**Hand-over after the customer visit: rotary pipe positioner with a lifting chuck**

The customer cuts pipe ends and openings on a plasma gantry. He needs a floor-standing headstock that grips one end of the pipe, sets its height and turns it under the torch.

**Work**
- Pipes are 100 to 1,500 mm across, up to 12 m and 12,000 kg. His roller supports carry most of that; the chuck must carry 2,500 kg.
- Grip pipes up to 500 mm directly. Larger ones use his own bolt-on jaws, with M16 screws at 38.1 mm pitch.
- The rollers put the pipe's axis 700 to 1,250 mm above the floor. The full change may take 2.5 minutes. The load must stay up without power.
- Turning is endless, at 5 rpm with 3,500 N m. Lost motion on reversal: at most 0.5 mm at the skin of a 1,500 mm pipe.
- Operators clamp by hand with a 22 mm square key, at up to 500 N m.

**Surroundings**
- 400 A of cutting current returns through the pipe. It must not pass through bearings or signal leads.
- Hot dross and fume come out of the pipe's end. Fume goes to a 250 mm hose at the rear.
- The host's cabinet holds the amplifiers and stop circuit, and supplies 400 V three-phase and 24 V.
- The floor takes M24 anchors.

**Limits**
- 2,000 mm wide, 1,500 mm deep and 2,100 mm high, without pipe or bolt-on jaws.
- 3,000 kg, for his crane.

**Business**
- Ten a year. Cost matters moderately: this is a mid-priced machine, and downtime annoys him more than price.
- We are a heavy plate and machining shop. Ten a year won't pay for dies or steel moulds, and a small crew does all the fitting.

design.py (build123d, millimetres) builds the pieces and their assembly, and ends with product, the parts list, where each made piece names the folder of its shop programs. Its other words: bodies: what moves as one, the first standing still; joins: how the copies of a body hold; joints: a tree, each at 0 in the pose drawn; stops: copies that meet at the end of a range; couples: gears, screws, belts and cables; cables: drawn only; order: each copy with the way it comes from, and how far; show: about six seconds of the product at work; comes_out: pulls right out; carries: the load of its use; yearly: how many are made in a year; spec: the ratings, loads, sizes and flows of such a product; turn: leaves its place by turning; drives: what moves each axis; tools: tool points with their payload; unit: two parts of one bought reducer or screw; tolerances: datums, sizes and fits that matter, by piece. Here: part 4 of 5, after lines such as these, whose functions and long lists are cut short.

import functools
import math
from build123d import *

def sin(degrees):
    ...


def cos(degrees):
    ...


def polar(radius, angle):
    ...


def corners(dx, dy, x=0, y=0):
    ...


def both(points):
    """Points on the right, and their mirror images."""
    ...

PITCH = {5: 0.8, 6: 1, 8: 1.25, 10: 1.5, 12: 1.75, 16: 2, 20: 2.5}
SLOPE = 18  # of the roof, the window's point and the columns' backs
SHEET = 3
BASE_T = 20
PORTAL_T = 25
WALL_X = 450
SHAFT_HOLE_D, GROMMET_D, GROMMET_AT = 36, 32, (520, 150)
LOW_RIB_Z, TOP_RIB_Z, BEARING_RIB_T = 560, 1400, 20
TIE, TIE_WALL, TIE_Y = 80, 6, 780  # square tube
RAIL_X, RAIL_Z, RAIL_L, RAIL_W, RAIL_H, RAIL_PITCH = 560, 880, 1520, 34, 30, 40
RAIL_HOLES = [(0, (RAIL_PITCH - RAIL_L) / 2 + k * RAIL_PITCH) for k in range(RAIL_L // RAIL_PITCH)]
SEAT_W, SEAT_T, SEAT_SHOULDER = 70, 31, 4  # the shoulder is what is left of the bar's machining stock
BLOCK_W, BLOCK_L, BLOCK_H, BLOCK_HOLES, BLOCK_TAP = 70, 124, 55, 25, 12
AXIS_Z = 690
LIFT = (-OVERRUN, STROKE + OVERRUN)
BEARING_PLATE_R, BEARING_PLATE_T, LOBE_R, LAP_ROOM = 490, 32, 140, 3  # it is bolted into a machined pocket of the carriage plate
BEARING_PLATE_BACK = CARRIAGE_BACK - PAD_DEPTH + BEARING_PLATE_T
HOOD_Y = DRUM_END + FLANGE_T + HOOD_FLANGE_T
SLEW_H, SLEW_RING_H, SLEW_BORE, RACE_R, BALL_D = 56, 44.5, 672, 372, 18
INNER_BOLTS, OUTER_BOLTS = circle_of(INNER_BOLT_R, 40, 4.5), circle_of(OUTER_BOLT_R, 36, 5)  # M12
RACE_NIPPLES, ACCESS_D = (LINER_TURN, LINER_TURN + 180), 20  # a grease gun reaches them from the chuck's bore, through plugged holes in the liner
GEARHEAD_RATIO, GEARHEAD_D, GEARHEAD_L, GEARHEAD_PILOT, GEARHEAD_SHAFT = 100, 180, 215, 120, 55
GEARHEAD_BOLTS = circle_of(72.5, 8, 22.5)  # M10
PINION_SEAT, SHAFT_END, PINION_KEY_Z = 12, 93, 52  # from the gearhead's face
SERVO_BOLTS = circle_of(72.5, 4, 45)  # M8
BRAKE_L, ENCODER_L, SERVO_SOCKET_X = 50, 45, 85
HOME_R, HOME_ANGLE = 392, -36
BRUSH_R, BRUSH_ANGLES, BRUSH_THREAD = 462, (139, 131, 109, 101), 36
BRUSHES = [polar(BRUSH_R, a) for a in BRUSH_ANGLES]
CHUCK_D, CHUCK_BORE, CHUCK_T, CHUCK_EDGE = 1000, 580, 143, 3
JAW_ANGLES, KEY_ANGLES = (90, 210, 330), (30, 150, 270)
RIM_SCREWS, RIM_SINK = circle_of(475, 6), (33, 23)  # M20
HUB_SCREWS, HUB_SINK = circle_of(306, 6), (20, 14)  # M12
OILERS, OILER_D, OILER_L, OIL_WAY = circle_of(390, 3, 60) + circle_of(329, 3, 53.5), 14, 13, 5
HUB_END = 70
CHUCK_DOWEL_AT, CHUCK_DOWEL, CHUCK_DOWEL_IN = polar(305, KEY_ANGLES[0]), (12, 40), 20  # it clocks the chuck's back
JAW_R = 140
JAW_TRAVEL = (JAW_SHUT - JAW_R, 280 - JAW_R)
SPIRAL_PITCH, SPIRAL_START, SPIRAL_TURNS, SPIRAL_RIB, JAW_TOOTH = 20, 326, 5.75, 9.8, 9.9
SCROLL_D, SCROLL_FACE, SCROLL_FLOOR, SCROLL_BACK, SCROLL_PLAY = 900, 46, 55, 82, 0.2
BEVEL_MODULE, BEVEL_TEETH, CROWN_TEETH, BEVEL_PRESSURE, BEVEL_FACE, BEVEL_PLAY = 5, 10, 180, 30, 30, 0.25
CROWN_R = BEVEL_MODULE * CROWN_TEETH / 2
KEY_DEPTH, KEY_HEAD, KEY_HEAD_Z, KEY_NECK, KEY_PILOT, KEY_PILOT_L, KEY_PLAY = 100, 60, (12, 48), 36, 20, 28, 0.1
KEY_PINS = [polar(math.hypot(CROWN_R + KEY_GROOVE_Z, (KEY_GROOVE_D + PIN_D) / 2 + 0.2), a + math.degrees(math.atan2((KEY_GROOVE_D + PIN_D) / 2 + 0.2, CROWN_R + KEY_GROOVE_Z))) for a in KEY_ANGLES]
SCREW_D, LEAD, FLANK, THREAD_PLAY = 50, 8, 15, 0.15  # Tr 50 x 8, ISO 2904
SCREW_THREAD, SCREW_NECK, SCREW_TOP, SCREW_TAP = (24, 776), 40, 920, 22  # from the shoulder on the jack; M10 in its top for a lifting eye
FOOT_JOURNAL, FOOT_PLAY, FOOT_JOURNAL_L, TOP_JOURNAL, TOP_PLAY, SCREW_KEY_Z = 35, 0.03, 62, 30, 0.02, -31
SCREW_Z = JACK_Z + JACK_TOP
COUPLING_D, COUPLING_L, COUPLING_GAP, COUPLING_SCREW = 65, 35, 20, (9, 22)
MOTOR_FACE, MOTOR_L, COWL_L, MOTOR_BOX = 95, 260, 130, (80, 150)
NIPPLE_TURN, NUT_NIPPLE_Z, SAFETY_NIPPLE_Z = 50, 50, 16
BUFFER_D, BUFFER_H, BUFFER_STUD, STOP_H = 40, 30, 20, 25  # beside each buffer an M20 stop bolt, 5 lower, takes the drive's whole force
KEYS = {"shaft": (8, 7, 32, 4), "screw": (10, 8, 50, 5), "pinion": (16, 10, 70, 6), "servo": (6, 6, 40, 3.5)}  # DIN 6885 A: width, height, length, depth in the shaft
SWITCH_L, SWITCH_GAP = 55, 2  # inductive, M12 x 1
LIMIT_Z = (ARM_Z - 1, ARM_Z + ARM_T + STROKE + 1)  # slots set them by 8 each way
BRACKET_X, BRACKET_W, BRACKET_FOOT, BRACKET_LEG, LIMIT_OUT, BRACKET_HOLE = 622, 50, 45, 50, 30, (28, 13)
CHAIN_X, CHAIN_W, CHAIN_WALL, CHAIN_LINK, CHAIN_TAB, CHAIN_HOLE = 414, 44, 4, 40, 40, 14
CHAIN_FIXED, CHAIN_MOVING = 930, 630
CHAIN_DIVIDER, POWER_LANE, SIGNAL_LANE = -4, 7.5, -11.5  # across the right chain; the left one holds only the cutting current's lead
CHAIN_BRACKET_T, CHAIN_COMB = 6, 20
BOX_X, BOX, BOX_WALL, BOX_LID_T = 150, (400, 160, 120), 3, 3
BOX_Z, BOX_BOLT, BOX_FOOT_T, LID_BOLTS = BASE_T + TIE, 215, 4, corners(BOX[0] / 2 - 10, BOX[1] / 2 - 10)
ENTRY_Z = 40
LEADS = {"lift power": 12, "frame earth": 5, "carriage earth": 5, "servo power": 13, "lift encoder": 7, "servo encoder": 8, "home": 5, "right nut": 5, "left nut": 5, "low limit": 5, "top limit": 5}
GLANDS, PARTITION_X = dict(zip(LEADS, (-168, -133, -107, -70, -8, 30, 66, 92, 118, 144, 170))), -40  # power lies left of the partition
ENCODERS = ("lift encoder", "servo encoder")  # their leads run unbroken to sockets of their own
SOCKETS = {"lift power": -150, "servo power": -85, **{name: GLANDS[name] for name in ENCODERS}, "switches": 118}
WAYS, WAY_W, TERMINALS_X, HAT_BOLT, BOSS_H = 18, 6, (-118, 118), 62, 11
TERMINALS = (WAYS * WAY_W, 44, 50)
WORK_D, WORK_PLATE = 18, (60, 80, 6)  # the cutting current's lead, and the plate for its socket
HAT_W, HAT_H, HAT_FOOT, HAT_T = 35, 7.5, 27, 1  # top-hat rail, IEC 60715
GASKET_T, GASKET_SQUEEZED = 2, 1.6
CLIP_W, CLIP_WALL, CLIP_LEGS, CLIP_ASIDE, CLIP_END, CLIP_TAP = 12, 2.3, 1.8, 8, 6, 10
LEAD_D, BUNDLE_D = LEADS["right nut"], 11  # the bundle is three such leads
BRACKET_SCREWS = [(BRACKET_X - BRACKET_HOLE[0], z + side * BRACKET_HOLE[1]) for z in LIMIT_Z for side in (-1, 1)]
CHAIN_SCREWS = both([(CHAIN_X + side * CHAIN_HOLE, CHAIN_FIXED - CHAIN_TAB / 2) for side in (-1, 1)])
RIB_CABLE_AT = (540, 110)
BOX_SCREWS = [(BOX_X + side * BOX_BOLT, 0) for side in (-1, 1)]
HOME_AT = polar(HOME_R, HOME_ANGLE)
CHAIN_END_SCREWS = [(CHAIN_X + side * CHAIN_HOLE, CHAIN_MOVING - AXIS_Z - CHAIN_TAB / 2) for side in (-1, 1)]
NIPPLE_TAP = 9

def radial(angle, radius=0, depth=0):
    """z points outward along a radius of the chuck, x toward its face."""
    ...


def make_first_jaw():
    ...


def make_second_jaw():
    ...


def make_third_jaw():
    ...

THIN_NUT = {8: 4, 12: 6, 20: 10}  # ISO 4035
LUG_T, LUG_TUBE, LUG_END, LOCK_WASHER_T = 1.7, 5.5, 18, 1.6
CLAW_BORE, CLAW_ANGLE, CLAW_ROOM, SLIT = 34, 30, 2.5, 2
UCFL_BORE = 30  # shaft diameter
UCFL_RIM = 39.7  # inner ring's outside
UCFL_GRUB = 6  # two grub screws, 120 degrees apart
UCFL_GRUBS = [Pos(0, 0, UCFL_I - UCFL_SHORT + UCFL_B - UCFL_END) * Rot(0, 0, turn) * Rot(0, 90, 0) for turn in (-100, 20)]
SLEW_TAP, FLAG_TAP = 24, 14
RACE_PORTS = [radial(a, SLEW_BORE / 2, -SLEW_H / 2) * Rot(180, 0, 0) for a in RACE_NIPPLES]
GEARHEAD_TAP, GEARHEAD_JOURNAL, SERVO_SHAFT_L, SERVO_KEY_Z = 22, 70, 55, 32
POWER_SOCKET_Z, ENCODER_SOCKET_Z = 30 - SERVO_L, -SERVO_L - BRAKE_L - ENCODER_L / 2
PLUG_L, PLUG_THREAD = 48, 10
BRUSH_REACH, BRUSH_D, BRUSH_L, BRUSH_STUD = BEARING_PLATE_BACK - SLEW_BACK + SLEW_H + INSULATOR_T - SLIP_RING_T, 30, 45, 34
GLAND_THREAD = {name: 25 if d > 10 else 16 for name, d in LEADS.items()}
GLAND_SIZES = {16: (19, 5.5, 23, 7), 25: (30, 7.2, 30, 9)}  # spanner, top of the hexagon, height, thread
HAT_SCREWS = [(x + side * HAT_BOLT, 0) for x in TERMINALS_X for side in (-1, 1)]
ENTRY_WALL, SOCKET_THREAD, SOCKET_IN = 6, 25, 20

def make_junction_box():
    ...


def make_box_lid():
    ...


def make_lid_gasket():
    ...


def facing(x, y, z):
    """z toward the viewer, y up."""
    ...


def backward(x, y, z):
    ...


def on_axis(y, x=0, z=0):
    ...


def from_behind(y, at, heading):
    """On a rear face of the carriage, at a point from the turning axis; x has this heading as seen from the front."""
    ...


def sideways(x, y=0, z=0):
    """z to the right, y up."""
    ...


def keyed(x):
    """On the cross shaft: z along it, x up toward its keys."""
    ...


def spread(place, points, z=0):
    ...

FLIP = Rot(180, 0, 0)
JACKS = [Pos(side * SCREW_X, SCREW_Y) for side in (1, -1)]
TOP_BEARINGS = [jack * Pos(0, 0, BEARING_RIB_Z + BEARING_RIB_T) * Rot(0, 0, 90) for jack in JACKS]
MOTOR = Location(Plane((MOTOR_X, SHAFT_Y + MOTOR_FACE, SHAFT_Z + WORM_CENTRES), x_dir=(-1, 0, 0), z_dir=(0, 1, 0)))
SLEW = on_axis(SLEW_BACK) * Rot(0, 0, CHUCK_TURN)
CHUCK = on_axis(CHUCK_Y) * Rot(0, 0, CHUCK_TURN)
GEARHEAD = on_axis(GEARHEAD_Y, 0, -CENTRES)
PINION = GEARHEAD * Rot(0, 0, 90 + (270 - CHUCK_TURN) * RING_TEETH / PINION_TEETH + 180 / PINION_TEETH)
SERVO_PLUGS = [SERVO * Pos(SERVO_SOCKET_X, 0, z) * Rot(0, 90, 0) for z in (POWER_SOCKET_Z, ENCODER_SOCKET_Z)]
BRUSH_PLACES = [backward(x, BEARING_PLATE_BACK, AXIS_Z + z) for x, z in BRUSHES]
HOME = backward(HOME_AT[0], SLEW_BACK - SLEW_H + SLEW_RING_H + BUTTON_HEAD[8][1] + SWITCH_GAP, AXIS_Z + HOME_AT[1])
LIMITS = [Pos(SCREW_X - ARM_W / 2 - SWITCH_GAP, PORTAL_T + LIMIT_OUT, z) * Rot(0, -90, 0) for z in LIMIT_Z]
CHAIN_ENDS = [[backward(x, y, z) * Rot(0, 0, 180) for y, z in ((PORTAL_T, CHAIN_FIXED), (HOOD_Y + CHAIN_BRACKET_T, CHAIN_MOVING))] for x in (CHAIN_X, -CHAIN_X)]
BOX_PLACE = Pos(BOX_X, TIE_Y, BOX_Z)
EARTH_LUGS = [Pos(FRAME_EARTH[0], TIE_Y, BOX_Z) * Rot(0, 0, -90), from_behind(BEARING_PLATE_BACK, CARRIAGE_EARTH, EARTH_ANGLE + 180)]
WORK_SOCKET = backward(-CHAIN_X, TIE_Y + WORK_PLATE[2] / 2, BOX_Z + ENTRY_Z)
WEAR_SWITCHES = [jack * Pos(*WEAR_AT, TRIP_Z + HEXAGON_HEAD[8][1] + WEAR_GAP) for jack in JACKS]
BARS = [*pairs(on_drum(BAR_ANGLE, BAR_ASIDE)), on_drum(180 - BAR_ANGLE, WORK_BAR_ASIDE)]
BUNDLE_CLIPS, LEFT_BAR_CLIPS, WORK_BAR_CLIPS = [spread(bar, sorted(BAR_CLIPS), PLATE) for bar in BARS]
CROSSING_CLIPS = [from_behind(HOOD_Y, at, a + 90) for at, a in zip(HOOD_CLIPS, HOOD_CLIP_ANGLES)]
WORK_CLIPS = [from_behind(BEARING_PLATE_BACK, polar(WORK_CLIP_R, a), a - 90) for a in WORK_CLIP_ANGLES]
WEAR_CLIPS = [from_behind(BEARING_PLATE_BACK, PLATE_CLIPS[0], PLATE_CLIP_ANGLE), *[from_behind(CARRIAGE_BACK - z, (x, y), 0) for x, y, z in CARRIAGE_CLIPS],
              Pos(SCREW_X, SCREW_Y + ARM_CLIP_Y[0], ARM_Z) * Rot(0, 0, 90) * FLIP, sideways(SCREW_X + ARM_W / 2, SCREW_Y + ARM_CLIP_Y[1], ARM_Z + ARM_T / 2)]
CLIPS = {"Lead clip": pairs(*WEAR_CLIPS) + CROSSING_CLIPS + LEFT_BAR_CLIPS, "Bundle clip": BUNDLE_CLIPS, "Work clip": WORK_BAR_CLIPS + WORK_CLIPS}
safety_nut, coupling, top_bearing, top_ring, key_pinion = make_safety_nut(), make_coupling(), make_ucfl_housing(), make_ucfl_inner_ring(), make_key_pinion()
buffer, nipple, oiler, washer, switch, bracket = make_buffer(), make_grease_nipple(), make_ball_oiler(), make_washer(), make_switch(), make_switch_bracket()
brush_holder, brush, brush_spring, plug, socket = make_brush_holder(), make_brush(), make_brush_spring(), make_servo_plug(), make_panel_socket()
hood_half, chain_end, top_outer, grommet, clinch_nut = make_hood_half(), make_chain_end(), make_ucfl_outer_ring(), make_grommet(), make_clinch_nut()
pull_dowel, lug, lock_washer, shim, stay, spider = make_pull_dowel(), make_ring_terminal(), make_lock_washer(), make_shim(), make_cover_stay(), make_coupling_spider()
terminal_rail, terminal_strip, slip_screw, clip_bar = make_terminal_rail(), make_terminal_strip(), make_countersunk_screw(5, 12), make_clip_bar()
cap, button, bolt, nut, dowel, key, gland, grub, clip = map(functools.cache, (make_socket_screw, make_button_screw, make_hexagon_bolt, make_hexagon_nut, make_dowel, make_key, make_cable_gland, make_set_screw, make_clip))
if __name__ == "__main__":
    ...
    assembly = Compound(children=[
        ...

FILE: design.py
        *[CHUCK * radial(a, CROWN_R, KEY_DEPTH) * key_pinion for a in KEY_ANGLES],  # Key pinion
        *[p * pull_dowel for p in spread(CHUCK, KEY_PINS, 1 - CHUCK_T)],  # Retaining pin
        CHUCK * Pos(*CHUCK_DOWEL_AT, CHUCK_DOWEL_IN - HUB_END) * FLIP * dowel(*CHUCK_DOWEL),  # Chuck dowel-1
        CHUCK * Rot(0, 0, JAW_ANGLES[0]) * Pos(JAW_R, 0) * make_first_jaw(),  # First jaw-1
        CHUCK * Rot(0, 0, JAW_ANGLES[1]) * Pos(JAW_R, 0) * make_second_jaw(),  # Second jaw-1
        CHUCK * Rot(0, 0, JAW_ANGLES[2]) * Pos(JAW_R, 0) * make_third_jaw(),  # Third jaw-1
        *[p * cap(12, 80) for p in spread(CHUCK, HUB_SCREWS, -HUB_SINK[1])],  # Hub screw
        *[p * cap(20, 140) for p in spread(CHUCK, RIM_SCREWS, -RIM_SINK[1])],  # Chuck screw
        *[p * oiler for p in spread(CHUCK, OILERS, -OILER_L)],  # Ball oiler

        *[p * brush_holder for p in BRUSH_PLACES],  # Brush holder
        *[p * brush for p in BRUSH_PLACES],  # Earth brush
        *[p * Pos(0, 0, BRUSH_L - BRUSH_REACH) * brush_spring for p in BRUSH_PLACES],  # Brush spring
        *[p * switch for p in (HOME, *LIMITS)],  # Switch
        backward(HOME_AT[0], BEARING_PLATE_BACK, AXIS_Z + HOME_AT[1]) * nut(12, THIN_NUT[12]),  # Switch nut-1
        *[sideways(x, PORTAL_T + LIMIT_OUT, z) * nut(12, THIN_NUT[12]) for x in (BRACKET_X - SHEET - THIN_NUT[12], BRACKET_X) for z in LIMIT_Z],  # Switch nut
        *[backward(BRACKET_X, PORTAL_T, z) * bracket for z in LIMIT_Z],  # Switch bracket
        *[backward(x, PORTAL_T + SHEET, z) * button(6, 12) for x, z in BRACKET_SCREWS],  # Bracket screw
        *[fixed * chain_end for fixed, _ in CHAIN_ENDS],  # Fixed chain end
        *[moving * chain_end for _, moving in CHAIN_ENDS],  # Moving chain end
        *[backward(x, PORTAL_T + CHAIN_WALL, z) * button(6, 12) for x, z in CHAIN_SCREWS],  # Fixed end screw
        *[backward(x, HOOD_Y + CHAIN_BRACKET_T + CHAIN_WALL, AXIS_Z + z) * button(6, 10) for x, z in both(CHAIN_END_SCREWS)],  # Moving end screw
        SERVO_PLUGS[0] * plug,  # Servo plug-1
        SERVO_PLUGS[1] * plug,  # Encoder plug-1
        BOX_PLACE * make_junction_box(),  # Junction box-1
        *[BOX_PLACE * Pos(x, 0, BOSS_H) * terminal_rail for x in TERMINALS_X],  # Terminal rail
        *[BOX_PLACE * Pos(x, 0, BOSS_H) * terminal_strip for x in TERMINALS_X],  # Terminal strip
        *[p * button(5, 8) for p in spread(BOX_PLACE, HAT_SCREWS, BOSS_H + HAT_T)],  # Terminal rail screw
        *[Pos(x, TIE_Y, BOX_Z + BOX_FOOT_T) * cap(6, 10) for x, _ in BOX_SCREWS],  # Box screw
        *[BOX_PLACE * facing(x, -BOX[1] / 2, ENTRY_Z) * gland(25) for name, x in GLANDS.items() if GLAND_THREAD[name] == 25],  # Power gland
        *[BOX_PLACE * facing(x, -BOX[1] / 2, ENTRY_Z) * gland(16) for name, x in GLANDS.items() if GLAND_THREAD[name] == 16],  # Signal gland
        *[BOX_PLACE * backward(SOCKETS[name], BOX[1] / 2, ENTRY_Z) * socket for name in ("lift power", "servo power")],  # Power socket
        *[BOX_PLACE * backward(SOCKETS[name], BOX[1] / 2, ENTRY_Z) * socket for name in (*ENCODERS, "switches")],  # Signal socket
        WORK_SOCKET * socket,  # Work socket-1
        BOX_PLACE * Pos(0, 0, BOX[2]) * make_lid_gasket(),  # Lid gasket-1
        BOX_PLACE * Pos(0, 0, BOX[2] + GASKET_SQUEEZED) * make_box_lid(),  # Box lid-1
        *[p * button(5, 12) for p in spread(BOX_PLACE, LID_BOLTS, BOX[2] + GASKET_SQUEEZED + BOX_LID_T)],  # Lid screw
        *[p * grommet for p in (sideways(WALL_X, *GROMMET_AT), Pos(*RIB_CABLE_AT, LOW_RIB_Z))],  # Grommet
        *[p * lug for p in EARTH_LUGS],  # Earth lug
        *[p * Pos(0, 0, LUG_T) * lock_washer for p in EARTH_LUGS],  # Earth washer
        *[p * Pos(0, 0, LUG_T + LOCK_WASHER_T) * cap(6, 10) for p in EARTH_LUGS],  # Earth screw
        *[p * clip(LEAD_D) for p in CLIPS["Lead clip"]],  # Lead clip
        *[p * clip(BUNDLE_D) for p in CLIPS["Bundle clip"]],  # Bundle clip
        *[p * clip(WORK_D) for p in CLIPS["Work clip"]],  # Work clip
        *[p * Pos(0, 0, CLIP_LEGS) * button(5, 10) for places in CLIPS.values() for p in places],  # Clip screw
    ])


# The product

BLUE, YELLOW = "#1740c4 paint", "#ffb400 paint"
S235, S355, C45, ALLOY_STEEL = "mild steel S235", "structural steel S355", "steel C45", "alloy steel 42CrMo4"


def made(material, finish, *names):
    return {name: {"folder": name.lower().replace(" ", "_"), "material": material, "finish": finish} for name in names}


def standard(name, *pieces, finish="zinc steel"):
    return {piece: {"bought": name, "finish": finish} for piece in pieces}


def bought(name, material, finish, grams, *threads):
    return {"bought": name, "material": material, "finish": finish, "grams": grams, **({"threads": list(threads)} if threads else {})}


def thread(d, start, end, male=False, pitch=None):
    return {"male": male, "d": d, "pitch": pitch or PITCH[d], "from": list(start), "to": list(end)}


def threads(d, points, z0, z1):
    return [thread(d, (x, y, z0), (x, y, z1)) for x, y in points]


def copies(piece, last, first=1):
    return [f"{piece}-{k}" for k in range(first, last + 1)]


def one(*pieces):
    return [f"{piece}-1" for piece in pieces]


def two(*pieces):
    return [copy for piece in pieces for copy in copies(piece, 2)]


def put(what, way=None, travel=0, **more):
    return {"put": what if isinstance(what, list) else [what], **({"from": list(way), "travel": travel} if way else {}), **more}


def into_side(what, way, drop):
    """Comes into a column through its open side, and is lowered into place."""
    return put(what, path=[[0, 0, drop], [330 * way[0], 0, 0]])


def from_rear(what):
    """Comes in between the columns, over the base tie, and is lowered into place."""
    return put(what, path=[[0, 0, 320], [0, 900, 0]])


def point(place, x=0, y=0, z=0):
    return [round(v, 3) for v in (place * Pos(x, y, z)).position]


def direction(place, x=0, y=0, z=0):
    return [round(v, 6) for v in (place * Pos(x, y, z)).position - place.position]


def hinge(name, on_body, place, **more):
    return {"name": name, "type": "hinge", "on": on_body, "moves": name, "at": point(place), "axis": direction(place, z=1), **more}


GUIDE_UNIT = "roller profile rail 35, 1520 long, with two preloaded blocks, 58 kN each"
JACK_UNIT = "worm gearbox screw jack 50 kN, 6:1, with thrust bearings both ways and hollow output"
LIFT_UNIT = "worm gearbox 6:1, double output shaft, with IEC 100L motor 400 V 2.2 kW 1430 rpm 14.7 N m, thermistor, 24 V spring brake 32 N m and encoder"
COUPLING_UNIT = "flexible jaw coupling size 28 with clamping hubs, bores 25, 160 N m"
TOP_UNIT = "two-bolt flange bearing UCFL206 for a 30 mm shaft, locked by grub screws"
SLEW_UNIT = "four-point slewing ring bearing 672 x 840 x 56, sealed, with grease ports, outside teeth module 6 x 138"
GEARHEAD_UNIT = "two-stage planetary gearbox size 180, 100:1, 900 N m rated, 1600 peak, 2700 at emergency stop, 25 kN radial on taper rollers, 3 arcmin"
SERVO_UNIT = "AC servo motor 400 V 2.5 kW 3000 rpm 8 N m, flange 130, thermistor, 24 V holding brake and absolute encoder"
BRUSH_UNIT = "insulated cartridge earth brush M36 x 1.5, copper-graphite 30 across, sprung, 200 A"
BOX_UNIT = "junction box 400 x 160 x 120 with a metal partition, IP65"

pieces = {
    **made(S355, BLUE, "Base plate", "Portal plate", "Bearing rib", "Rail seat", "Jack pad", "Motor pad"),
    **made(S235, BLUE, "Roof beam", "Roof batten", "Column wall", "Column back", "Low rib", "Top rib", "Base tie", "Foot gusset", "Gusset cap"),
    **made(S235, BLUE, "Long shaft guard", "Guard post", "Coupling guard", "Socket plate", "Cover stay"),
    **made(S235, BLUE, "Left front cover", "Right front cover", "Left side panel", "Right side panel", "Left roof cover", "Right roof cover", "Inner panel", "Switch bracket"),
    **made(S355, YELLOW, "Carriage plate", "Bearing plate", "Lift arm"),
    **made(S235, YELLOW, "Guard ring", "Duct flange", "Plain liner", "Ported liner", "Liner lip", "Baffle", "Drum half", "Clip bar", "Drum flange", "Hood flange", "Hood half", "Hood back", "Spigot", "Chain bracket"),
    **made(C45, "bright steel", "Lift screw", "Cross shaft", "Short shaft"),
    **made(C45, "blackened steel", "Screw retainer", "Eccentric flange", "End plate"),
    **made("phosphor bronze", "bronze", "Lift nut", "Safety nut"),
    **made(S355, "steel", "Adapter", "Clamp ring"),
    **made("phenolic laminate", "#9a8c78 plastic", "Insulating ring", "Insulating tray", "Slip ring shield"),  # the glass-cloth grade
    **made("brass C260", "brass", "Slip ring"),
    **made("ductile iron", "steel", "Chuck body"),
    **made(C45, "steel", "Chuck back"),
    **made("wear steel 450 HB", "steel", "Scroll"),
    **made(ALLOY_STEEL, "blackened steel", "Drive pinion", "Key pinion"),
    **made("case-hardening steel 16MnCr5", "bright steel", "First jaw", "Second jaw", "Third jaw"),
    "Rail": bought(GUIDE_UNIT, "bearing steel", "ground steel", 9200),
    "Guide block": bought(GUIDE_UNIT, "bearing steel", "ground steel", 1700, *threads(8, corners(BLOCK_HOLES, BLOCK_HOLES), BLOCK_H, BLOCK_H - BLOCK_TAP)),
    "Jack housing": bought(JACK_UNIT, "ductile iron", "dark grey paint", 12500),
    "Jack wheel": bought(JACK_UNIT, "phosphor bronze", "bronze", 2700),
    "Jack worm": bought(JACK_UNIT, "steel", "bright steel", 1000),
    "Lift gearbox": bought(LIFT_UNIT, "aluminium", "grey paint", 4500),
    "Gearbox wheel": bought(LIFT_UNIT, "phosphor bronze", "bronze", 3200),
    "Lift motor": bought(LIFT_UNIT, "aluminium", "grey paint", 15000),
    "Lift rotor": bought(LIFT_UNIT, "steel", "bright steel", 9500),
    "Lift brake": bought(LIFT_UNIT, "steel", "blackened steel", 4800),
    "Lift encoder": bought(LIFT_UNIT, "aluminium", "black paint", 300),
    "Coupling": bought(COUPLING_UNIT, "aluminium", "aluminium", 290, thread(8, (-SLIT / 2, COUPLING_SCREW[1], -COUPLING_L / 2), (-20, COUPLING_SCREW[1], -COUPLING_L / 2))),
    "Coupling spider": bought(COUPLING_UNIT, "TPU", "red plastic", 23),
    "Top bearing": bought(TOP_UNIT, "cast iron", "green paint", 620),
    "Top bearing insert": bought(TOP_UNIT, "bearing steel 100Cr6 with rubber seals", "bright steel", 170),
    "Top bearing ring": bought(TOP_UNIT, "bearing steel 100Cr6", "bright steel", 140,
                              *[thread(UCFL_GRUB, point(at, z=UCFL_RIM / 2), point(at, z=UCFL_BORE / 2)) for at in UCFL_GRUBS]),
    "Slewing inner ring": bought(SLEW_UNIT, "alloy steel 42CrMo4", "blackened steel", 24000, *[thread(8, point(at), point(at, z=-NIPPLE_TAP), pitch=1) for at in RACE_PORTS]),
    "Slewing balls": bought(SLEW_UNIT, "bearing steel 100Cr6", "bright steel", 2000),
    "Slewing gear ring": bought(SLEW_UNIT, "alloy steel 42CrMo4", "steel", 32000, *threads(12, OUTER_BOLTS, SLEW_H, SLEW_H - SLEW_TAP), *threads(8, [(HOME_R, 0)], SLEW_H - SLEW_RING_H, SLEW_H - SLEW_RING_H + FLAG_TAP)),
    "Gearhead": bought(GEARHEAD_UNIT, "steel", "dark grey paint", 22000, *threads(10, GEARHEAD_BOLTS, 0, -GEARHEAD_TAP), *threads(8, SERVO_BOLTS, -GEARHEAD_L, GEARHEAD_TAP - GEARHEAD_L)),
    "Gearhead output": bought(GEARHEAD_UNIT, "steel", "bright steel", 7000, *threads(10, [(0, 0)], SHAFT_END, SHAFT_END - 22)),
    "Gearhead carrier": bought(GEARHEAD_UNIT, "steel", "bright steel", 3600),
    "Gearhead sun": bought(GEARHEAD_UNIT, "steel", "bright steel", 800),
    "Servo": bought(SERVO_UNIT, "aluminium", "black paint", 8000, thread(23, (SERVO_SOCKET_X, 0, POWER_SOCKET_Z), (SERVO_SOCKET_X - 14, 0, POWER_SOCKET_Z), True, 1)),
    "Servo rotor": bought(SERVO_UNIT, "steel", "bright steel", 4000),
    "Servo brake": bought(SERVO_UNIT, "steel", "black paint", 1800),
    "Servo encoder": bought(SERVO_UNIT, "aluminium", "black paint", 500, thread(23, (SERVO_SOCKET_X, 0, -ENCODER_L / 2), (SERVO_SOCKET_X - 14, 0, -ENCODER_L / 2), True, 1)),
    **{piece: bought(name, "brass", "nickel", 120, thread(23, (0, 0, -PLUG_THREAD), (0, 0, 0), False, 1)) for piece, name in (
        ("Servo plug", "M23 power plug, keyed, 8 pins, 630 V 20 A"), ("Encoder plug", "M23 signal plug, keyed, 12 pins, 60 V 3 A"))},
    "Brush holder": bought(BRUSH_UNIT, "brass", "brass", 380, thread(BRUSH_THREAD, (0, 0, 0), (0, 0, -BEARING_PLATE_T), True, 1.5)),
    "Earth brush": bought(BRUSH_UNIT, "copper graphite", "copper", 160),
    "Brush spring": bought(BRUSH_UNIT, "spring steel", "steel", 14),
    **{piece: bought("inductive proximity switch M12 x 1, 24 V PNP, 4 mm", "brass", "nickel", 30, thread(12, (0, 0, 0), (0, 0, SWITCH_L - 5), True, 1)) for piece in ("Switch", "Wear switch")},
    **{piece: bought(f"energy chain 40 x 40 with a divider, bend radius 100, {piece.lower()}", "PA6-GF30", "black plastic", 45) for piece in ("Fixed chain end", "Moving chain end")},
    "Junction box": bought(BOX_UNIT, "aluminium", "light grey paint", 2900, *threads(5, LID_BOLTS, BOX[2], BOX[2] - 14), *threads(5, HAT_SCREWS, BOSS_H, BOX_WALL),
                           *[thread(GLAND_THREAD[name], (x, -BOX[1] / 2, ENTRY_Z), (x, ENTRY_WALL - BOX[1] / 2, ENTRY_Z), pitch=1.5) for name, x in GLANDS.items()],
                           *[thread(SOCKET_THREAD, (x, BOX[1] / 2, ENTRY_Z), (x, BOX[1] / 2 - ENTRY_WALL, ENTRY_Z), pitch=1.5) for x in SOCKETS.values()]),
    "Box lid": bought(BOX_UNIT + ", lid", "aluminium", "light grey paint", 520),
    "Lid gasket": bought(BOX_UNIT + ", flat gasket", "rubber EPDM", "black rubber", 18),
    "Terminal rail": bought("DIN rail 35 x 7.5, 144 long", "steel", "zinc steel", 48),
    "Terminal strip": bought(f"{WAYS} clip-on terminal blocks 800 V 32 A and earth terminals 6 mm2, between screwed end clamps", "PA6 V0", "grey plastic", 230),
    **{piece: bought(f"brass EMC gland with shield contact, for a tapped entry M{d} x 1.5, without locknut, leads of {grips} mm", "brass", "nickel", grams, thread(d, (0, 0, 0), (0, 0, -GLAND_SIZES[d][3]), True, 1.5))
       for piece, d, grips, grams in (("Signal gland", 16, "4.5 to 10", 28), ("Power gland", 25, "9 to 17", 75))},
    **{piece: bought(name, "brass", "nickel", 70, thread(SOCKET_THREAD, (0, 0, 0), (0, 0, -9), True, 1.5)) for piece, name in (
        ("Power socket", "shielded M23 power socket, 8 pins, 630 V 20 A"), ("Signal socket", "shielded M23 signal socket, 17 pins, 60 V 3 A"), ("Work socket", "insulated welding cable socket 70-95, 400 A"))},
    "Insulating bush": bought("insulating sleeve for M12, 15 x 12.5, 19.5 long", "phenolic laminate", "brown plastic", 1.5),
    "Felt seal": bought("felt strip 12 x 5", "felt", "grey felt", 55),
    "Bore seal": bought("heat-proof aramid felt strip 12 x 5", "felt", "grey felt", 38),
    "Guard lining": bought("insulating rubber strip 25 x 3 with a sealing lip, flame retardant", "rubber CR", "black rubber", 390),
    **{piece: bought(f"rubber-lined P-clip DIN 3016, {d} across, band 12, for M5", "steel", "zinc steel", grams) for piece, d, grams in (("Lead clip", LEAD_D, 5), ("Bundle clip", BUNDLE_D, 8), ("Work clip", WORK_D, 11))},
    "Blanking plug": bought("steel hole plug 20 with spring prongs, for 3 mm sheet", "spring steel", "blackened steel", 3),
    "Shim": bought("pack of slotted alignment shims 50 x 50, about 2 thick", "stainless steel 304", "steel", 33),
    "Earth lug": bought("bare ring terminal 6 mm2, M6", "copper", "tin", 2.1),
    "Earth washer": bought("spring lock washer M6, DIN 127 B, 6.1 x 11.8 x 1.6", "steel", "zinc steel", 0.9),
    "Retaining pin": bought("pull dowel ISO 8735, 10 m6 x 60, hardened, tapped M6", "steel", "bright steel", 33),
    "Grommet": bought("rubber grommet 32 x 24 for 10 mm plate", "rubber", "black rubber", 8),
    **{piece: bought("rubber buffer 40 x 30, one stud M8 x 20", "rubber", "black rubber", 70, thread(8, (0, 0, 0), (0, 0, -BUFFER_STUD), True)) for piece in ("Low buffer", "Top buffer")},
    **{piece: bought("grease nipple M8x1, DIN 71412 A, straight", "steel", "zinc steel", 4.4, thread(8, (0, 0, 0), (0, 0, -5.5), True, 1)) for piece in ("Nut nipple", "Gear nipple", "Race nipple")},
    "Ball oiler": bought("press-in ball oiler 14, DIN 3410 F", "steel", "zinc steel", 10),  # a pointed nozzle feeds it with MoS2 chuck grease
    **{f"{key.capitalize()} key": bought("parallel key DIN6885 A {} x {} x {}, steel C45".format(*size), C45, "bright steel", round(size[0] * size[1] * size[2] * 0.0075)) for key, size in KEYS.items()},
    **standard("ISO4017 M20x60", "Levelling screw"), **standard("ISO4032 M20", "Levelling nut"), **standard("ISO4017 M20x30", "Stop bolt"), **standard("ISO4035 M20", "Stop nut"),
    **standard("ISO4017 M8x60", "Trip screw"), **standard("ISO4035 M8", "Trip nut"), **standard("ISO10642 M5x12", "Slip ring screw"),
    **standard("ISO7380 M6x12", "Front cover screw", "Roof cover screw", "Rear panel screw", "Inner panel screw", "Hood screw", "Bracket screw", "Fixed end screw", "Guard screw"),
    **standard("ISO7380 M6x20", "Chain bracket screw"), **standard("ISO7380 M6x10", "Moving end screw"),
    **standard("ISO7380 M8x12", "Home flag"), **standard("ISO7380 M5x12", "Lid screw"), **standard("ISO7380 M5x8", "Terminal rail screw"), **standard("ISO7380 M5x10", "Clip screw"),
    **standard("ISO4762 M6x35", "Front panel screw"), **standard("CLINCH M6", "Panel nut"), **standard("ISO4762 M6x10", "Box screw", "Earth screw"),
    **standard("ISO4017 M12x30", "Top bearing bolt"), **standard("ISO7089 M12", "Top bearing washer", "Eccentric washer"),
    **standard("ISO4035 M12x1", "Switch nut", "Wear switch nut"), **standard("ISO4026 M6x5", "Bearing grub screw"), **standard("ISO4026 M12x12", "Blanking screw"), **standard("ISO10642 M10x25", "End plate screw"),
    **standard("ISO2338 8x40", "Nut pin", finish="bright steel"), **standard("ISO2338 12x40", "Bearing plate dowel", "Chuck dowel", finish="bright steel"),
    **{piece: {"bought": f"ISO4762 {size}", "finish": "blackened steel"} for piece, size in {
        "Duct screw": "M8x25", "Servo screw": "M8x25", "Coupling screw": "M8x25", "Rail screw": "M8x35", "Block screw": "M8x50", "Gearbox screw": "M10x40", "Gearhead screw": "M10x55", "Nut screw": "M10x80",
        "Adapter screw": "M12x50", "Jack screw": "M12x60", "Eccentric screw": "M12x60", "Inner ring screw": "M12x65", "Hub screw": "M12x80",
        "Retainer screw": "M16x40", "Arm screw": "M16x55", "Bearing plate screw": "M16x55", "Chuck screw": "M20x140"}.items()},
}

JAWS = one("First jaw", "Second jaw", "Third jaw")
CLIP_COPIES = [copy for piece, places in CLIPS.items() for copy in copies(piece, len(places))]
CLIP_SCREWS = copies("Clip screw", len(CLIP_COPIES))
bodies = {
    "frame": one("Base plate"),
    "carriage": one("Carriage plate", "Bearing plate", "Guard ring", "Felt seal", "Duct flange", "Plain liner", "Ported liner", "Baffle", "Drum flange", "Hood flange", "Hood back", "Spigot", "Slewing inner ring", "Slewing balls",
                    "Eccentric flange", "Gearhead", "Servo", "Servo brake", "Servo encoder", "Servo plug", "Encoder plug", "Switch", "Switch nut")
    + one("Guard lining", "Slip ring shield", "Liner lip", "Bore seal") + ["Earth lug-2", "Earth washer-2", "Earth screw-2"] + copies("Clip bar", len(BARS)) + CLIP_COPIES + CLIP_SCREWS
    + two("Drum half", "Hood half", "Lift arm", "Lift nut", "Safety nut", "Trip screw", "Trip nut", "Wear switch", "Wear switch nut", "Chain bracket", "Moving chain end", "Bearing plate dowel", "Race nipple", "Blanking plug", "Blanking screw")
    + [copy for piece in ("Guide block", "Nut pin", "Nut nipple", "Servo screw", "Chain bracket screw", "Moving end screw", "Brush holder", "Earth brush", "Brush spring") for copy in copies(piece, 4)]
    + [copy for piece, count in {"Block screw": 16, "Arm screw": 8, "Nut screw": 8, "Bearing plate screw": 11, "Duct screw": 10, "Hood screw": 6, "Inner ring screw": 40, "Gear nipple": 3,
                                 "Eccentric washer": 6, "Eccentric screw": 6, "Gearhead screw": 8}.items() for copy in copies(piece, count)],
    "chuck": one("Chuck body", "Chuck back", "Chuck dowel", "Adapter", "Insulating ring", "Insulating tray", "Clamp ring", "Slip ring", "Slewing gear ring", "Home flag")
    + [copy for piece, count in {"Adapter screw": 36, "Insulating bush": 36, "Slip ring screw": 12, "Hub screw": 6, "Chuck screw": 6, "Ball oiler": 6, "Retaining pin": 3}.items() for copy in copies(piece, count)],
    "scroll": one("Scroll"),
    **{f"key {k}": [f"Key pinion-{k}"] for k in (1, 2, 3)},
    **{f"jaw {k}": [jaw] for k, jaw in enumerate(JAWS, 1)},
    "pinion": one("Drive pinion", "Gearhead output", "Pinion key", "End plate", "End plate screw"),
    "planet carrier": one("Gearhead carrier"),
    "servo rotor": one("Servo rotor", "Servo key", "Gearhead sun"),
    **{body: [f"{piece}-{k}" for piece in ("Lift screw", "Jack wheel", "Screw key", "Screw retainer", "Retainer screw", "Top bearing ring")] + copies("Bearing grub screw", 2 * k, 2 * k - 1) for k, body in enumerate(("right screw", "left screw"), 1)},
    "cross shaft": one("Cross shaft", "Short shaft", "Gearbox wheel") + two("Jack worm") + copies("Shaft key", 6) + copies("Coupling", 8) + copies("Coupling spider", 4) + copies("Coupling screw", 8),
    "lift rotor": one("Lift rotor"),
}

# MAG fillet welds; the seams of liner, drum and hood are butt welds, and rail seats, guard ring, clip bars and stays are stitched
welds = [("Portal plate-1", "Base plate-1"), ("Roof beam-1", "Portal plate-1"), ("Base tie-1", "Base plate-1"), ("Socket plate-1", "Base tie-1")] + [
    (f"{a}-{k}", b if b.endswith("-1") else f"{b}-{k}") for k in (1, 2) for a, b in (
        ("Column wall", "Base plate-1"), ("Column wall", "Portal plate-1"), ("Column wall", "Base tie-1"), ("Column wall", "Roof beam-1"), ("Column back", "Column wall"), ("Column back", "Base plate-1"),
        *[(rib, to) for rib in ("Low rib", "Bearing rib", "Top rib") for to in ("Column wall", "Portal plate-1", "Column back")],
        ("Roof batten", "Roof beam-1"), ("Rail seat", "Portal plate-1"), ("Foot gusset", "Base plate-1"), ("Foot gusset", "Portal plate-1"), ("Gusset cap", "Foot gusset"),
        ("Drum half", "Duct flange-1"), ("Drum half", "Drum flange-1"), ("Hood half", "Hood flange-1"), ("Hood half", "Hood back-1"))] + [two("Drum half"), two("Hood half")] + [one(a, b) for a, b in (
        ("Guard ring", "Carriage plate"), ("Plain liner", "Ported liner"), ("Plain liner", "Baffle"), ("Ported liner", "Baffle"), ("Plain liner", "Duct flange"), ("Ported liner", "Duct flange"), ("Spigot", "Hood back"),
        ("Liner lip", "Plain liner"), ("Liner lip", "Ported liner"), ("Guard post", "Base plate"), ("Long shaft guard", "Guard post"), ("Long shaft guard", "Column wall"))] + [
        (f"Cover stay-{k}", f"{'Right' if k % 2 else 'Left'} front cover-1") for k in range(1, 7)] + [(bar, "Drum half-2") for bar in copies("Clip bar", len(BARS))]
HUB_SEATS = ["Gearbox wheel-1", "Cross shaft-1", "Short shaft-1", "Gearbox wheel-1", "Cross shaft-1", "Jack worm-1", "Jack worm-2", "Short shaft-1"]

PAYLOAD = 2500  # kg, an estimate: the chuck's share of a 12 t pipe; roller supports bear the rest
KEY_RATIO = CROWN_TEETH / BEVEL_TEETH
KEY_PER_MM = KEY_RATIO * 360 / SPIRAL_PITCH  # degrees of the chuck key for a millimetre of jaw travel
RIGHT, LEFT, REAR, FRONT, ABOVE, BELOW = (1, 0, 0), (-1, 0, 0), (0, 1, 0), (0, -1, 0), (0, 0, 1), (0, 0, -1)
SIDES_OUT = ((1, RIGHT), (2, LEFT))

ROOF_NORMALS = ((-sin(SLOPE), 0, cos(SLOPE)), (sin(SLOPE), 0, cos(SLOPE)))
BACK_NORMAL = (0, cos(SLOPE), sin(SLOPE))

# Screws on what turns, and the drives' screws, get thread locker. The frame is levelled on its screws, then grouted and anchored.
# The gearmotor lifts out once the shafts' hubs are slid back. To change a nut, the carriage is propped and its arm unbolted, wound up and drawn out.


def whole_coupling(k):
    return copies("Coupling", 2 * k, 2 * k - 1) + [f"Coupling spider-{k}"]


def clips_from(way):
    """The clips whose screws go in from this side, and then those screws."""
    places = [p for places in CLIPS.values() for p in places]
    return [put([copy for copy, p in zip(names, places) if math.dist(direction(p, z=1), way) < 0.01], way, 25) for names in (CLIP_COPIES, CLIP_SCREWS)]


order = [
    put("Base plate-1"), put("Portal plate-1", ABOVE, 60), put(two("Column wall"), REAR, 950), put("Base tie-1", REAR, 250), put("Socket plate-1", ABOVE, 100),
    {"group": "tube", "steps": [put("Long shaft guard-1"), put("Guard post-1", LEFT, 20)]}, put("@tube", ABOVE, 140),
    put(two("Low rib", "Bearing rib", "Top rib"), REAR, 900), put(two("Column back"), BACK_NORMAL, 100), put("Roof beam-1", ABOVE, 320), put(two("Roof batten"), ABOVE, 320),
    put(two("Rail seat"), FRONT, 450), put(two("Foot gusset"), FRONT, 420), put(two("Gusset cap"), FRONT, 60),
    *[put(copies(piece, 8)[k - 1::2], path=[[0, 0, 62], [0, 40, 0], [150 * way[0], 0, 0]]) for piece in ("Levelling nut", "Levelling screw") for k, way in SIDES_OUT],
    put(two("Low buffer"), ABOVE, 40), put(two("Top buffer"), BELOW, 40),
    *[put(copies(piece, last, last - 1), way, 40) for last, way in ((2, ABOVE), (4, BELOW)) for piece in ("Stop nut", "Stop bolt")], put("Grommet-1", LEFT, 30), put("Grommet-2", ABOVE, 30),
    put(two("Rail"), FRONT, 60), put(copies("Rail screw", 2 * len(RAIL_HOLES)), FRONT, 60),
    put(copies("Guide block", 2), ABOVE, 1500), put(copies("Guide block", 4, 3), ABOVE, 780),
    *[{"group": f"limit {k}", "steps": [put(f"Switch-{k + 1}"), put(f"Switch nut-{k + 1}", RIGHT, 45), put(f"Switch bracket-{k}", RIGHT, 90), put(f"Switch nut-{k + 3}", RIGHT, 35)]} for k in (1, 2)],
    *[put(what, path=[[0, 70, 0], [330, 0, 0]]) for what in ("@limit 1", "@limit 2", copies("Bracket screw", 4))],

    from_rear(copies("Shim", 12, 9)), from_rear("Motor pad-1"),
    {"group": "gearmotor", "steps": [put(one("Lift gearbox", "Gearbox wheel", "Lift motor", "Lift rotor", "Lift brake", "Lift encoder")), put(two("Shaft key"), ABOVE, 20), *[put(whole_coupling(k), way, 45) for k, way in SIDES_OUT]]},
    put("@gearmotor", path=[[0, 0, 35], [0, 100, 0], [0, 0, 300]]), from_rear(copies("Gearbox screw", 4)),
    *[step for (k, way), shaft in zip(SIDES_OUT, one("Cross shaft", "Short shaft")) for step in (
        into_side(copies("Shim", 4 * k, 4 * k - 3), way, 20), into_side(f"Jack pad-{k}", way, 20),
        {"group": f"shaft {k}", "steps": [put(shaft), put(f"Shaft key-{k + 2}", ABOVE, 20)]}, put(f"@shaft {k}", way, 1050),
        {"group": f"screw {k}", "steps": [
            put(f"Lift screw-{k}"), put(f"Screw key-{k}", RIGHT, 20),
            {"group": f"nuts {k}", "steps": [
                put(f"Safety nut-{k}"), put(f"Trip nut-{k}", ABOVE, 20), put(f"Trip screw-{k}", ABOVE, 70),
                {"group": f"nut {k}", "steps": [put(f"Lift nut-{k}"), put(copies("Nut pin", 2 * k, 2 * k - 1), BELOW, 30), put(f"Wear switch-{k}", ABOVE, 50), put(f"Wear switch nut-{k}", ABOVE, 25)]},
                put(f"@nut {k}", ABOVE, 60), put(copies("Nut nipple", 2 * k, 2 * k - 1), (*polar(1, NIPPLE_TURN), 0), 30)]},
            put(f"@nuts {k}", ABOVE, SCREW_TOP, lead=LEAD, at=point(JACKS[k - 1]))]},
        {"group": f"jack {k}", "steps": [
            put([f"Jack housing-{k}", f"Jack wheel-{k}", f"Jack worm-{k}"]), put(f"Shaft key-{k + 4}", ABOVE, 20), put(whole_coupling(k + 2), (-way[0], 0, 0), 45),
            put(f"@screw {k}", ABOVE, FOOT_JOURNAL_L + 10), put(f"Screw retainer-{k}", BELOW, 80), put(f"Retainer screw-{k}", BELOW, 110)]},
        put(f"@jack {k}", way, 380),
        {"group": f"bearing {k}", "steps": [put([f"Top bearing-{k}", f"Top bearing insert-{k}", f"Top bearing ring-{k}"]),
                                            *[put(f"Bearing grub screw-{2 * k + n}", direction(TOP_BEARINGS[k - 1] * at, z=1), 10) for n, at in enumerate(UCFL_GRUBS, -1)]]},
        into_side(f"@bearing {k}", way, 60),  # its grub screws are tightened once it is bolted down
        into_side(copies("Jack screw", 4 * k, 4 * k - 3), way, 154), put(copies("Coupling screw", 2 * k + 4, 2 * k + 3), path=[[0, 0, 65], [0, 60, 0], [330 * way[0], 0, 0]]),
        into_side(copies("Top bearing washer", 4)[k - 1::2], way, 20), into_side(copies("Top bearing bolt", 4)[k - 1::2], way, 40))],
    from_rear(copies("Coupling screw", 4)), from_rear(two("Coupling guard")), from_rear(copies("Guard screw", 4)),
    *[step for k, way in ((1, LEFT), (2, RIGHT)) for step in (put(f"Inner panel-{k}", way, 40), put(copies("Inner panel screw", 16)[2 - k::2], way, 30))],

    {"group": "carriage", "steps": [
        put("Carriage plate-1"), put("Guard ring-1", FRONT, 40), put(two("Bearing plate dowel"), REAR, 30), put("Bearing plate-1", REAR, 50), put(copies("Bearing plate screw", 11), REAR, 70),
        put(two("Lift arm"), REAR, 60), put(copies("Arm screw", 8), FRONT, 80),
        {"group": "slewing ring", "steps": [put(one("Slewing inner ring", "Slewing balls", "Slewing gear ring")), put("Home flag-1", REAR, 25), *[put(f"Race nipple-{k}", direction(on_axis(0) * at, z=1), 20) for k, at in enumerate(RACE_PORTS, 1)]]},
        put("@slewing ring", FRONT, 90), put(copies("Inner ring screw", 40), FRONT, 100), put("Felt seal-1", FRONT, 40), put("Slip ring shield-1", FRONT, 40), put("Guard lining-1", FRONT, 40),
        {"group": "adapter", "steps": [put("Adapter-1"), put("Insulating ring-1", REAR, 20), put("Slip ring-1", REAR, 20), put(copies("Slip ring screw", 12), REAR, 25), put("Insulating tray-1", FRONT, 30)]},
        put("@adapter", FRONT, 40), put(copies("Insulating bush", 36), FRONT, 45), put("Clamp ring-1", FRONT, 30), put(copies("Adapter screw", 36), FRONT, 70),
        {"group": "drive", "steps": [
            put(one("Gearhead", "Gearhead output", "Gearhead carrier", "Gearhead sun")), put("Eccentric flange-1", FRONT, 110), put(copies("Gearhead screw", 8), FRONT, 110),
            put("Pinion key-1", direction(PINION, x=1), 8), put("Drive pinion-1", FRONT, 100), put("End plate-1", FRONT, 20), put("End plate screw-1", FRONT, 35),
            {"group": "servo", "steps": [put(one("Servo", "Servo rotor", "Servo brake", "Servo encoder")), put("Servo key-1", RIGHT, 20)]}, put("@servo", REAR, 70), put(copies("Servo screw", 4), REAR, 40)]},
        put("@drive", REAR, 110), put(copies("Eccentric washer", 6), REAR, 20), put(copies("Eccentric screw", 6), REAR, 70),
        {"group": "duct", "steps": [
            put("Baffle-1"), put("Plain liner-1", FRONT, 140), put("Ported liner-1", FRONT, 140), put("Duct flange-1", FRONT, 110), put("Drum half-1", REAR, 320), put("Drum half-2", REAR, 320), put("Drum flange-1", REAR, 30),
            put("Liner lip-1", FRONT, 20), *[put(f"Clip bar-{k}", direction(bar, z=1), 25) for k, bar in enumerate(BARS, 1)], put("Bore seal-1", FRONT, 20),
            *[put(f"Blanking plug-{k}", direction(on_axis(0), *polar(-1, a)), 20) for k, a in enumerate(RACE_NIPPLES, 1)]]},
        put("@duct", REAR, 110), put(copies("Duct screw", 10), REAR, 30),
        {"group": "hood", "steps": [put("Hood flange-1"), put("Hood half-1", REAR, 30), put("Hood half-2", REAR, 30), put("Hood back-1", REAR, 30), put("Spigot-1", REAR, 30)]}, put("@hood", REAR, 30), put(copies("Hood screw", 6), REAR, 25),
        *[put(f"Earth {piece}-2", REAR, 20) for piece in ("lug", "washer", "screw")],
        put(copies("Gear nipple", 3), REAR, 20), put("Switch-1", REAR, 45), put("Switch nut-1", REAR, 35), *[put([f"Brush holder-{k}", f"Earth brush-{k}", f"Brush spring-{k}"], REAR, 95) for k in range(1, 5)],
        *[step for way in (REAR, BELOW, direction(BARS[0], z=1), direction(BARS[1], z=1)) for step in clips_from(way)]]},
    put("@carriage", path=[[0, 0, 10], [0, -950, 0]]), put(copies("Block screw", 16) + two("Blanking screw"), FRONT, 70),
    *[put(copies("Nut screw", 4 * k, 4 * k - 3), path=[[0, 0, 90], [0, 130, 0], [250 * way[0], 0, 0]]) for k, way in SIDES_OUT], *clips_from(RIGHT), *clips_from(LEFT),

    {"group": "chuck", "steps": [
        put("Chuck body-1"), *[put(jaw, direction(CHUCK, *polar(1, a)), 380) for jaw, a in zip(JAWS, JAW_ANGLES)], put("Scroll-1", REAR, 120), put("Chuck dowel-1", REAR, 110), put("Chuck back-1", REAR, 90),
        *[put(f"Key pinion-{k}", direction(CHUCK, *polar(1, a)), 125) for k, a in enumerate(KEY_ANGLES, 1)],
        put(copies("Hub screw", 6), FRONT, 110), put(copies("Retaining pin", 3), REAR, 70), put(copies("Ball oiler", 6), FRONT, 25)]},
    put("@chuck", FRONT, 270), put(copies("Chuck screw", 6), FRONT, 170),

    put(two("Chain bracket"), REAR, 30), put(copies("Chain bracket screw", 4), REAR, 25), put(two("Fixed chain end", "Moving chain end"), REAR, 30), put(copies("Fixed end screw", 4), REAR, 25), put(copies("Moving end screw", 4), REAR, 25),
    put(one("Servo plug", "Encoder plug"), RIGHT, 25), put("Work socket-1", REAR, 35),
    {"group": "box", "steps": [
        put("Junction box-1"), put(two("Power gland") + copies("Signal gland", 9), FRONT, 25), put(two("Power socket") + copies("Signal socket", 3), REAR, 35),
        *[step for k in (1, 2) for step in ({"group": f"terminals {k}", "steps": [put(f"Terminal rail-{k}"), put(f"Terminal strip-{k}", RIGHT, 160)]}, put(f"@terminals {k}", ABOVE, 130))],
        put(copies("Terminal rail screw", 4), ABOVE, 130)]},
    put("@box", path=[[0, 0, 10], [0, 300, 0]]), put(two("Box screw"), ABOVE, 130), *[put(f"Earth {piece}-1", ABOVE, 20) for piece in ("lug", "washer", "screw")],
    put("Lid gasket-1", ABOVE, 30), put("Box lid-1", ABOVE, 30), put(copies("Lid screw", 4), ABOVE, 25),
    *[step for side, (k, way) in zip(("Right", "Left"), SIDES_OUT) for step in (
        {"group": f"panel {k}", "steps": [put(f"{side} side panel-1"), put(copies("Panel nut", 8)[k - 1::2], REAR, 15)]}, put(f"@panel {k}", way, 60))],
    put(copies("Front panel screw", 8), FRONT, 45), put(copies("Rear panel screw", 8), BACK_NORMAL, 25),
    *[step for side, (k, way) in zip(("Right", "Left"), SIDES_OUT) for step in (
        {"group": f"cover {k}", "steps": [put(f"{side} front cover-1"), put(copies("Cover stay", 6)[k - 1::2], REAR, 200)]}, put(f"@cover {k}", (way[0], -0.01, 0.2), 400), put(f"Front cover screw-{k}", way, 25))],
    *[step for k, side in enumerate(("Left", "Right")) for step in (put(f"{side} roof cover-1", REAR, 200), put([f"Front cover screw-{k + 3}"] + copies("Roof cover screw", 6)[k::2], ROOF_NORMALS[k], 25))],
]

# Supply, all from the host's cabinet through sockets that are each coded for their own plug:
#   400 V three-phase from the servo amplifier behind a 16 A breaker, 6 A rated: servo, by "servo power" (4 x 2.5 mm2, shielded, with cores for brake and thermistor).
#     The amplifier limits the current to 8 A, which is 1000 N m at the gearhead and 6000 at the chuck; it takes 0.7 s to stop the heaviest pipe.
#   400 V three-phase from the lift inverter behind a 10 A breaker, 5 A rated: lift motor, by "lift power" (4 x 1.5 mm2, shielded, with cores for brake and thermistor).
#     From rest the inverter gives the motor's rated 14.7 N m. With starting friction (thread 0.15, each worm 0.70) that lifts 53 kN; carriage and payload weigh 38.
#     After a second it stops the lift at the torque that was measured for 60 kN, about 9 N m. A jam within that second sees 98 kN at most, 49 at each jack; jacks, nuts and stops bear that.
#   24 V behind a 4 A fuse: both brakes, from the amplifiers' brake outputs
#   24 V behind a 1 A fuse of its own: home, limit and wear switches, to the controller's inputs
#   5 V from the amplifiers: both encoders, by shielded leads that run unbroken to their sockets. All shields are bonded all round in the glands.
#   protective earth: from the terminals to a stud on bare metal of the frame and of the carriage (6 mm2); each motor has its own core
#   cutting current, to 400 A: from the insulated chuck through its slip ring, four brushes and "work" (95 mm2) to its socket; it meets no bearing, earth lead or signal
#     Should dross bridge the insulation, a current relay round the cabinet's earth lead stops the cut.
# Each amplifier cuts its motor off on overcurrent, or when its thermistor is hot. The lift moves only while a button is held.
# The host's two-channel emergency stop brakes both axes, then takes the torque off both amplifiers.


def from_box(name):
    x, z = BOX_X + GLANDS[name], BOX_Z + ENTRY_Z
    start = TIE_Y + BOX[1] / 2 - SOCKET_IN if name in ENCODERS else TIE_Y - TERMINALS[1] / 2
    return [["frame", [x, y, z], FRONT] for y in (start, TIE_Y - BOX[1] / 2 - 40)]


def to_lug(body, place):
    return [[body, point(place, x, 0, LUG_TUBE / 2), direction(place, x=-1)] for x in (LUG_END + 20, LUG_END)]


def in_chain(ends, across=0, out=0):
    """The chain, 750 long, stands up from its fixed end and rolls over to the carriage. Its bow rises half as far as the carriage, and nothing else enters its loop."""
    return [["frame", point(ends[0], across, CHAIN_LINK, CHAIN_W / 2 - out), ABOVE],
            *[["carriage", point(ends[1], across, along, CHAIN_W / 2 + out), BELOW] for along in (CHAIN_FIXED - CHAIN_MOVING, CHAIN_LINK)]]


def through_chain(ends, across, out, height):
    """Forward at this height, up into the chain, and down out of it."""
    chain = in_chain(ends, across, out)
    (x, fixed, _), moving = chain[0][1], chain[-1][1][1]
    return [["frame", [x, 330, height], FRONT], ["frame", [x, fixed + 70, height], FRONT], ["frame", [x, fixed, height + 70], ABOVE], *chain, ["carriage", [x, moving, CHAIN_MOVING - CHAIN_TAB - 30], BELOW]]


def to_carriage(name, across, out):
    return from_box(name) + through_chain(CHAIN_ENDS[0], across, out, BASE_T + 20 + out)


def on_carriage(*way):
    return [["carriage", list(at), heading] for at, heading in way]


def in_clips(places, d, way=1, off=(0, 0)):
    """Straight through each clip, along its x or against it; off is the lead's place in a bundle."""
    return on_carriage(*[(point(p, way * end * CLIP_W * 2 / 3, d / 2 + CLIP_ASIDE + off[0], d / 2 + CLIP_WALL + off[1]), direction(p, x=way)) for p in places for end in (-1, 1)])


def in_bundle(place):
    """From the right chain forward along the drum, and through the window."""
    off = polar((BUNDLE_D - LEAD_D) / 2, place)
    return on_carriage((point(BUNDLE_CLIPS[0], -75, 3 * off[0] - 25, 3 * off[1] + 35), direction(BUNDLE_CLIPS[0], 1, 1, -0.7))) + in_clips(BUNDLE_CLIPS, BUNDLE_D, off=off)


def to_wear_switch(side):
    """Out over the bearing plate, before the rail, back through the portal under the arm, and round the arm's outer prong."""
    x, y, z = point(WEAR_SWITCHES[0], z=SWITCH_L)
    plate, *carriage, below, beside = [in_clips([p], LEAD_D) for p in WEAR_CLIPS]
    (_, lane, low), (under_x, _, under_z), (out, _, high) = carriage[1][1][1], below[0][1], beside[1][1]
    way = [*plate, *on_carriage(([326, -52, 306], (1, -0.3, -0.4))), *carriage[0], *carriage[1],
           *on_carriage(([under_x - 40, lane, low], RIGHT), ([under_x, lane + 40, under_z], REAR)), *below, *on_carriage(([out + 2, 68, under_z + 4], (0.4, 1, 0.5))), *beside,
           *on_carriage(([out, y + 3, high], REAR), ([out - 24, y + 27, high], LEFT), ([x + 6, y + 14, high - 3], (-0.55, -0.75, -0.35)), ([x, y, z], BELOW))]
    return [[body, [side * at[0], *at[1:]], (side * heading[0], *heading[1:])] for body, at, heading in way]


def across_hood():
    """From the right chain under the hood, over the flanges' rim, and forward along the drum."""
    rear, front = LEFT_BAR_CLIPS[::-1]
    return in_clips(CROSSING_CLIPS, LEAD_D, -1) + on_carriage((point(rear, 88, 13, -12), direction(rear, 0.05, -0.1, 1)), (point(rear, 66, 10, 9), FRONT)) + in_clips([rear, front], LEAD_D, -1)


def to_brushes():
    """From the left chain inward, forward along the drum, and up the bearing plate before the portal: it keeps out of the chain's lane and loop."""
    return (on_carriage(([-390, 264, 502], (0.75, -0.55, -0.4))) + in_clips(WORK_BAR_CLIPS, WORK_D) + on_carriage((point(WORK_BAR_CLIPS[1], 22, WORK_D / 2 + CLIP_ASIDE, WORK_D / 2 + CLIP_WALL), FRONT),
            ([-385, BEARING_PLATE_BACK + WORK_D / 2 + CLIP_WALL, 545], (-0.55, 0, 0.85))) + in_clips(WORK_CLIPS, WORK_D)
            + on_carriage(([-390, -25, 920], (0.3, 0, 1)), (point(from_behind(BEARING_PLATE_BACK, BRUSHES[0], BRUSH_ANGLES[0] - 90), -8, 0, LINK_Z), (cos(BRUSH_ANGLES[0] - 90), 0, sin(BRUSH_ANGLES[0] - 90)))))


def into_column(name, lane):
    return from_box(name) + [["frame", [x, GROMMET_AT[0] + lane, GROMMET_AT[1]], RIGHT] for x in (WALL_X - 30, WALL_X + 25)]


def lead(name, finish, through):
    return {"name": name, "d": LEADS[name], "finish": finish, "through": through}


LINK_Z = BRUSH_STUD - 7
cables = [
    lead("lift power", "orange plastic", from_box("lift power") + [["frame", [-125, 450, 280], (-0.1, -1, 0.2)], ["frame", point(MOTOR, -70, MOTOR_BOX[1] - 25, MOTOR_BOX[0]), LEFT]]),
    lead("lift encoder", "green plastic", from_box("lift encoder") + [["frame", [-20, 600, 110], LEFT], ["frame", point(MOTOR, -45, 0, MOTOR_L + COWL_L + ENCODER_L - 14), LEFT]]),
    lead("servo encoder", "green plastic", to_carriage("servo encoder", SIGNAL_LANE, 10) + [["carriage", [390, 385, 310], (-0.4, 0.5, -1)], ["carriage", point(SERVO_PLUGS[1], z=PLUG_L), LEFT]]),
    lead("servo power", "orange plastic", to_carriage("servo power", POWER_LANE, 8) + [["carriage", [380, 340, 290], (-0.6, 0.15, -1)], ["carriage", point(SERVO_PLUGS[0], z=PLUG_L), LEFT]]),
    lead("home", "grey plastic", to_carriage("home", SIGNAL_LANE, 2) + in_bundle(180) + on_carriage((point(HOME, z=SWITCH_L), FRONT))),
    lead("right nut", "grey plastic", to_carriage("right nut", SIGNAL_LANE, -4) + in_bundle(60) + to_wear_switch(1)),
    lead("left nut", "grey plastic", to_carriage("left nut", SIGNAL_LANE, -10) + across_hood() + to_wear_switch(-1)),
    lead("carriage earth", "green plastic", to_carriage("carriage earth", POWER_LANE, -8) + in_bundle(300) + to_lug("carriage", EARTH_LUGS[1])[1:]),
    lead("frame earth", "green plastic", from_box("frame earth") + [["frame", [-30, 615, 125], LEFT], *to_lug("frame", EARTH_LUGS[0])]),
    lead("low limit", "grey plastic", into_column("low limit", 4) + [["frame", [540, 380, 260], (0, -1, 0.5)], ["frame", [540, 110, LIMIT_Z[0]], FRONT], ["frame", point(LIMITS[0], z=SWITCH_L), RIGHT]]),
    lead("top limit", "grey plastic", into_column("top limit", -4) + [["frame", [520, 380, 280], (0, -1, 0.8)], ["frame", [*RIB_CABLE_AT, LOW_RIB_Z - 20], ABOVE], ["frame", [*RIB_CABLE_AT, LIMIT_Z[1] - 90], ABOVE], ["frame", point(LIMITS[1], z=SWITCH_L), RIGHT]]),
    {"name": "work", "d": WORK_D, "finish": "black rubber", "through": [["frame", point(WORK_SOCKET, z=-SOCKET_IN), FRONT], *through_chain(CHAIN_ENDS[1], POWER_LANE, 0, 175), *to_brushes()]},
    *[{"name": f"{side} energy chain", "d": CHAIN_W - CHAIN_WALL, "finish": "black plastic", "through": in_chain(ends)} for side, ends in zip(("right", "left"), CHAIN_ENDS)],
    *[{"name": f"brush link {k}", "d": WORK_D, "finish": "black rubber", "through": [["carriage", point(place, z=LINK_Z), list(pair[1].position - pair[0].position)] for place in pair]}
      for k, pair in enumerate(zip(BRUSH_PLACES, BRUSH_PLACES[1:]), 1)],
    *[{"name": f"{name} socket", "d": 10, "finish": "black plastic", "through": [["frame", [BOX_X + x, y, BOX_Z + ENTRY_Z], REAR] for y in (TIE_Y + TERMINALS[1] / 2, TIE_Y + BOX[1] / 2 - SOCKET_IN)]} for name, x in SOCKETS.items() if name not in ENCODERS],
]

product = {
    "name": "Rotary pipe positioner with lifting chuck",
    "yearly": 10,
    "pieces": pieces,
    "bodies": bodies,
    "joins": [[a, b, "weld"] for a, b in welds]
    + [[f"Nut pin-{k}", f"Lift nut-{(k + 1) // 2}", "press"] for k in range(1, 5)]  # all dowels are m6 in reamed holes, and shut in as well
    + [[copy, "Chuck body-1", "press"] for copy in copies("Ball oiler", 6) + copies("Retaining pin", 3) + one("Chuck dowel")]
    + [[copy, "Carriage plate-1", "press"] for copy in two("Bearing plate dowel")]
    + [[f"Coupling-{k}", seat, "clamp"] for k, seat in enumerate(HUB_SEATS, 1)]
    + [[*one("Drive pinion", "Gearhead output"), "press"], *[[copy, "Plain liner-1", "snap"] for copy in two("Blanking plug")]]
    + [[*one(a, b), "glue"] for a, b in (("Felt seal", "Carriage plate"), ("Slip ring shield", "Carriage plate"), ("Guard lining", "Guard ring"), ("Bore seal", "Liner lip"))]  # an elastic polyurethane glue
    + [[f"Panel nut-{k}", f"{'Right' if k % 2 else 'Left'} side panel-1", "press"] for k in range(1, 9)]
    + [["Grommet-1", "Column wall-1", "snap"], ["Grommet-2", "Low rib-1", "snap"], *[[f"Terminal strip-{k}", f"Terminal rail-{k}", "clamp"] for k in (1, 2)]],
    "joints": [
        {"name": "lift", "type": "slide", "on": "frame", "moves": "carriage", "at": [0, -SEAT_T - RAIL_H, AXIS_Z], "axis": ABOVE, "range": LIFT},
        {**hinge("chuck", "carriage", SLEW), "name": "turn"},
        # Any of the three pinions takes the key; the spiral's lead of half a degree locks itself.
        # The master jaws shut at 18 and open to 560; the user's top jaws, on their grooves and threads, reach 1500.
        hinge("key 1", "chuck", CHUCK * radial(KEY_ANGLES[0], CROWN_R, KEY_DEPTH), range=[travel * KEY_PER_MM for travel in JAW_TRAVEL]),
        *[hinge(f"key {k}", "chuck", CHUCK * radial(KEY_ANGLES[k - 1], CROWN_R, KEY_DEPTH)) for k in (2, 3)],
        hinge("scroll", "chuck", CHUCK * Pos(0, 0, -SCROLL_FLOOR)),
        *[{"name": f"jaw {k}", "type": "slide", "on": "chuck", "moves": f"jaw {k}", "at": point(CHUCK, *polar(CROWN_R, a)), "axis": direction(CHUCK, *polar(1, a)), "range": JAW_TRAVEL, "comes_out": True} for k, a in enumerate(JAW_ANGLES, 1)],
        *[hinge(body, "carriage", GEARHEAD) for body in ("pinion", "planet carrier", "servo rotor")],
        *[hinge(body, "frame", jack * Pos(0, 0, SCREW_Z)) for body, jack in zip(("right screw", "left screw"), JACKS)],
        hinge("cross shaft", "frame", keyed(0)),
        hinge("lift rotor", "frame", MOTOR),
    ],
    "stops": [{"joint": "lift", "at": LIFT[0], "between": one("Carriage plate", "Low buffer")}, {"joint": "lift", "at": LIFT[1], "between": one("Lift arm", "Top buffer")},
              {"joint": "jaw 1", "at": JAW_TRAVEL[0], "between": one("First jaw", "Second jaw")}],
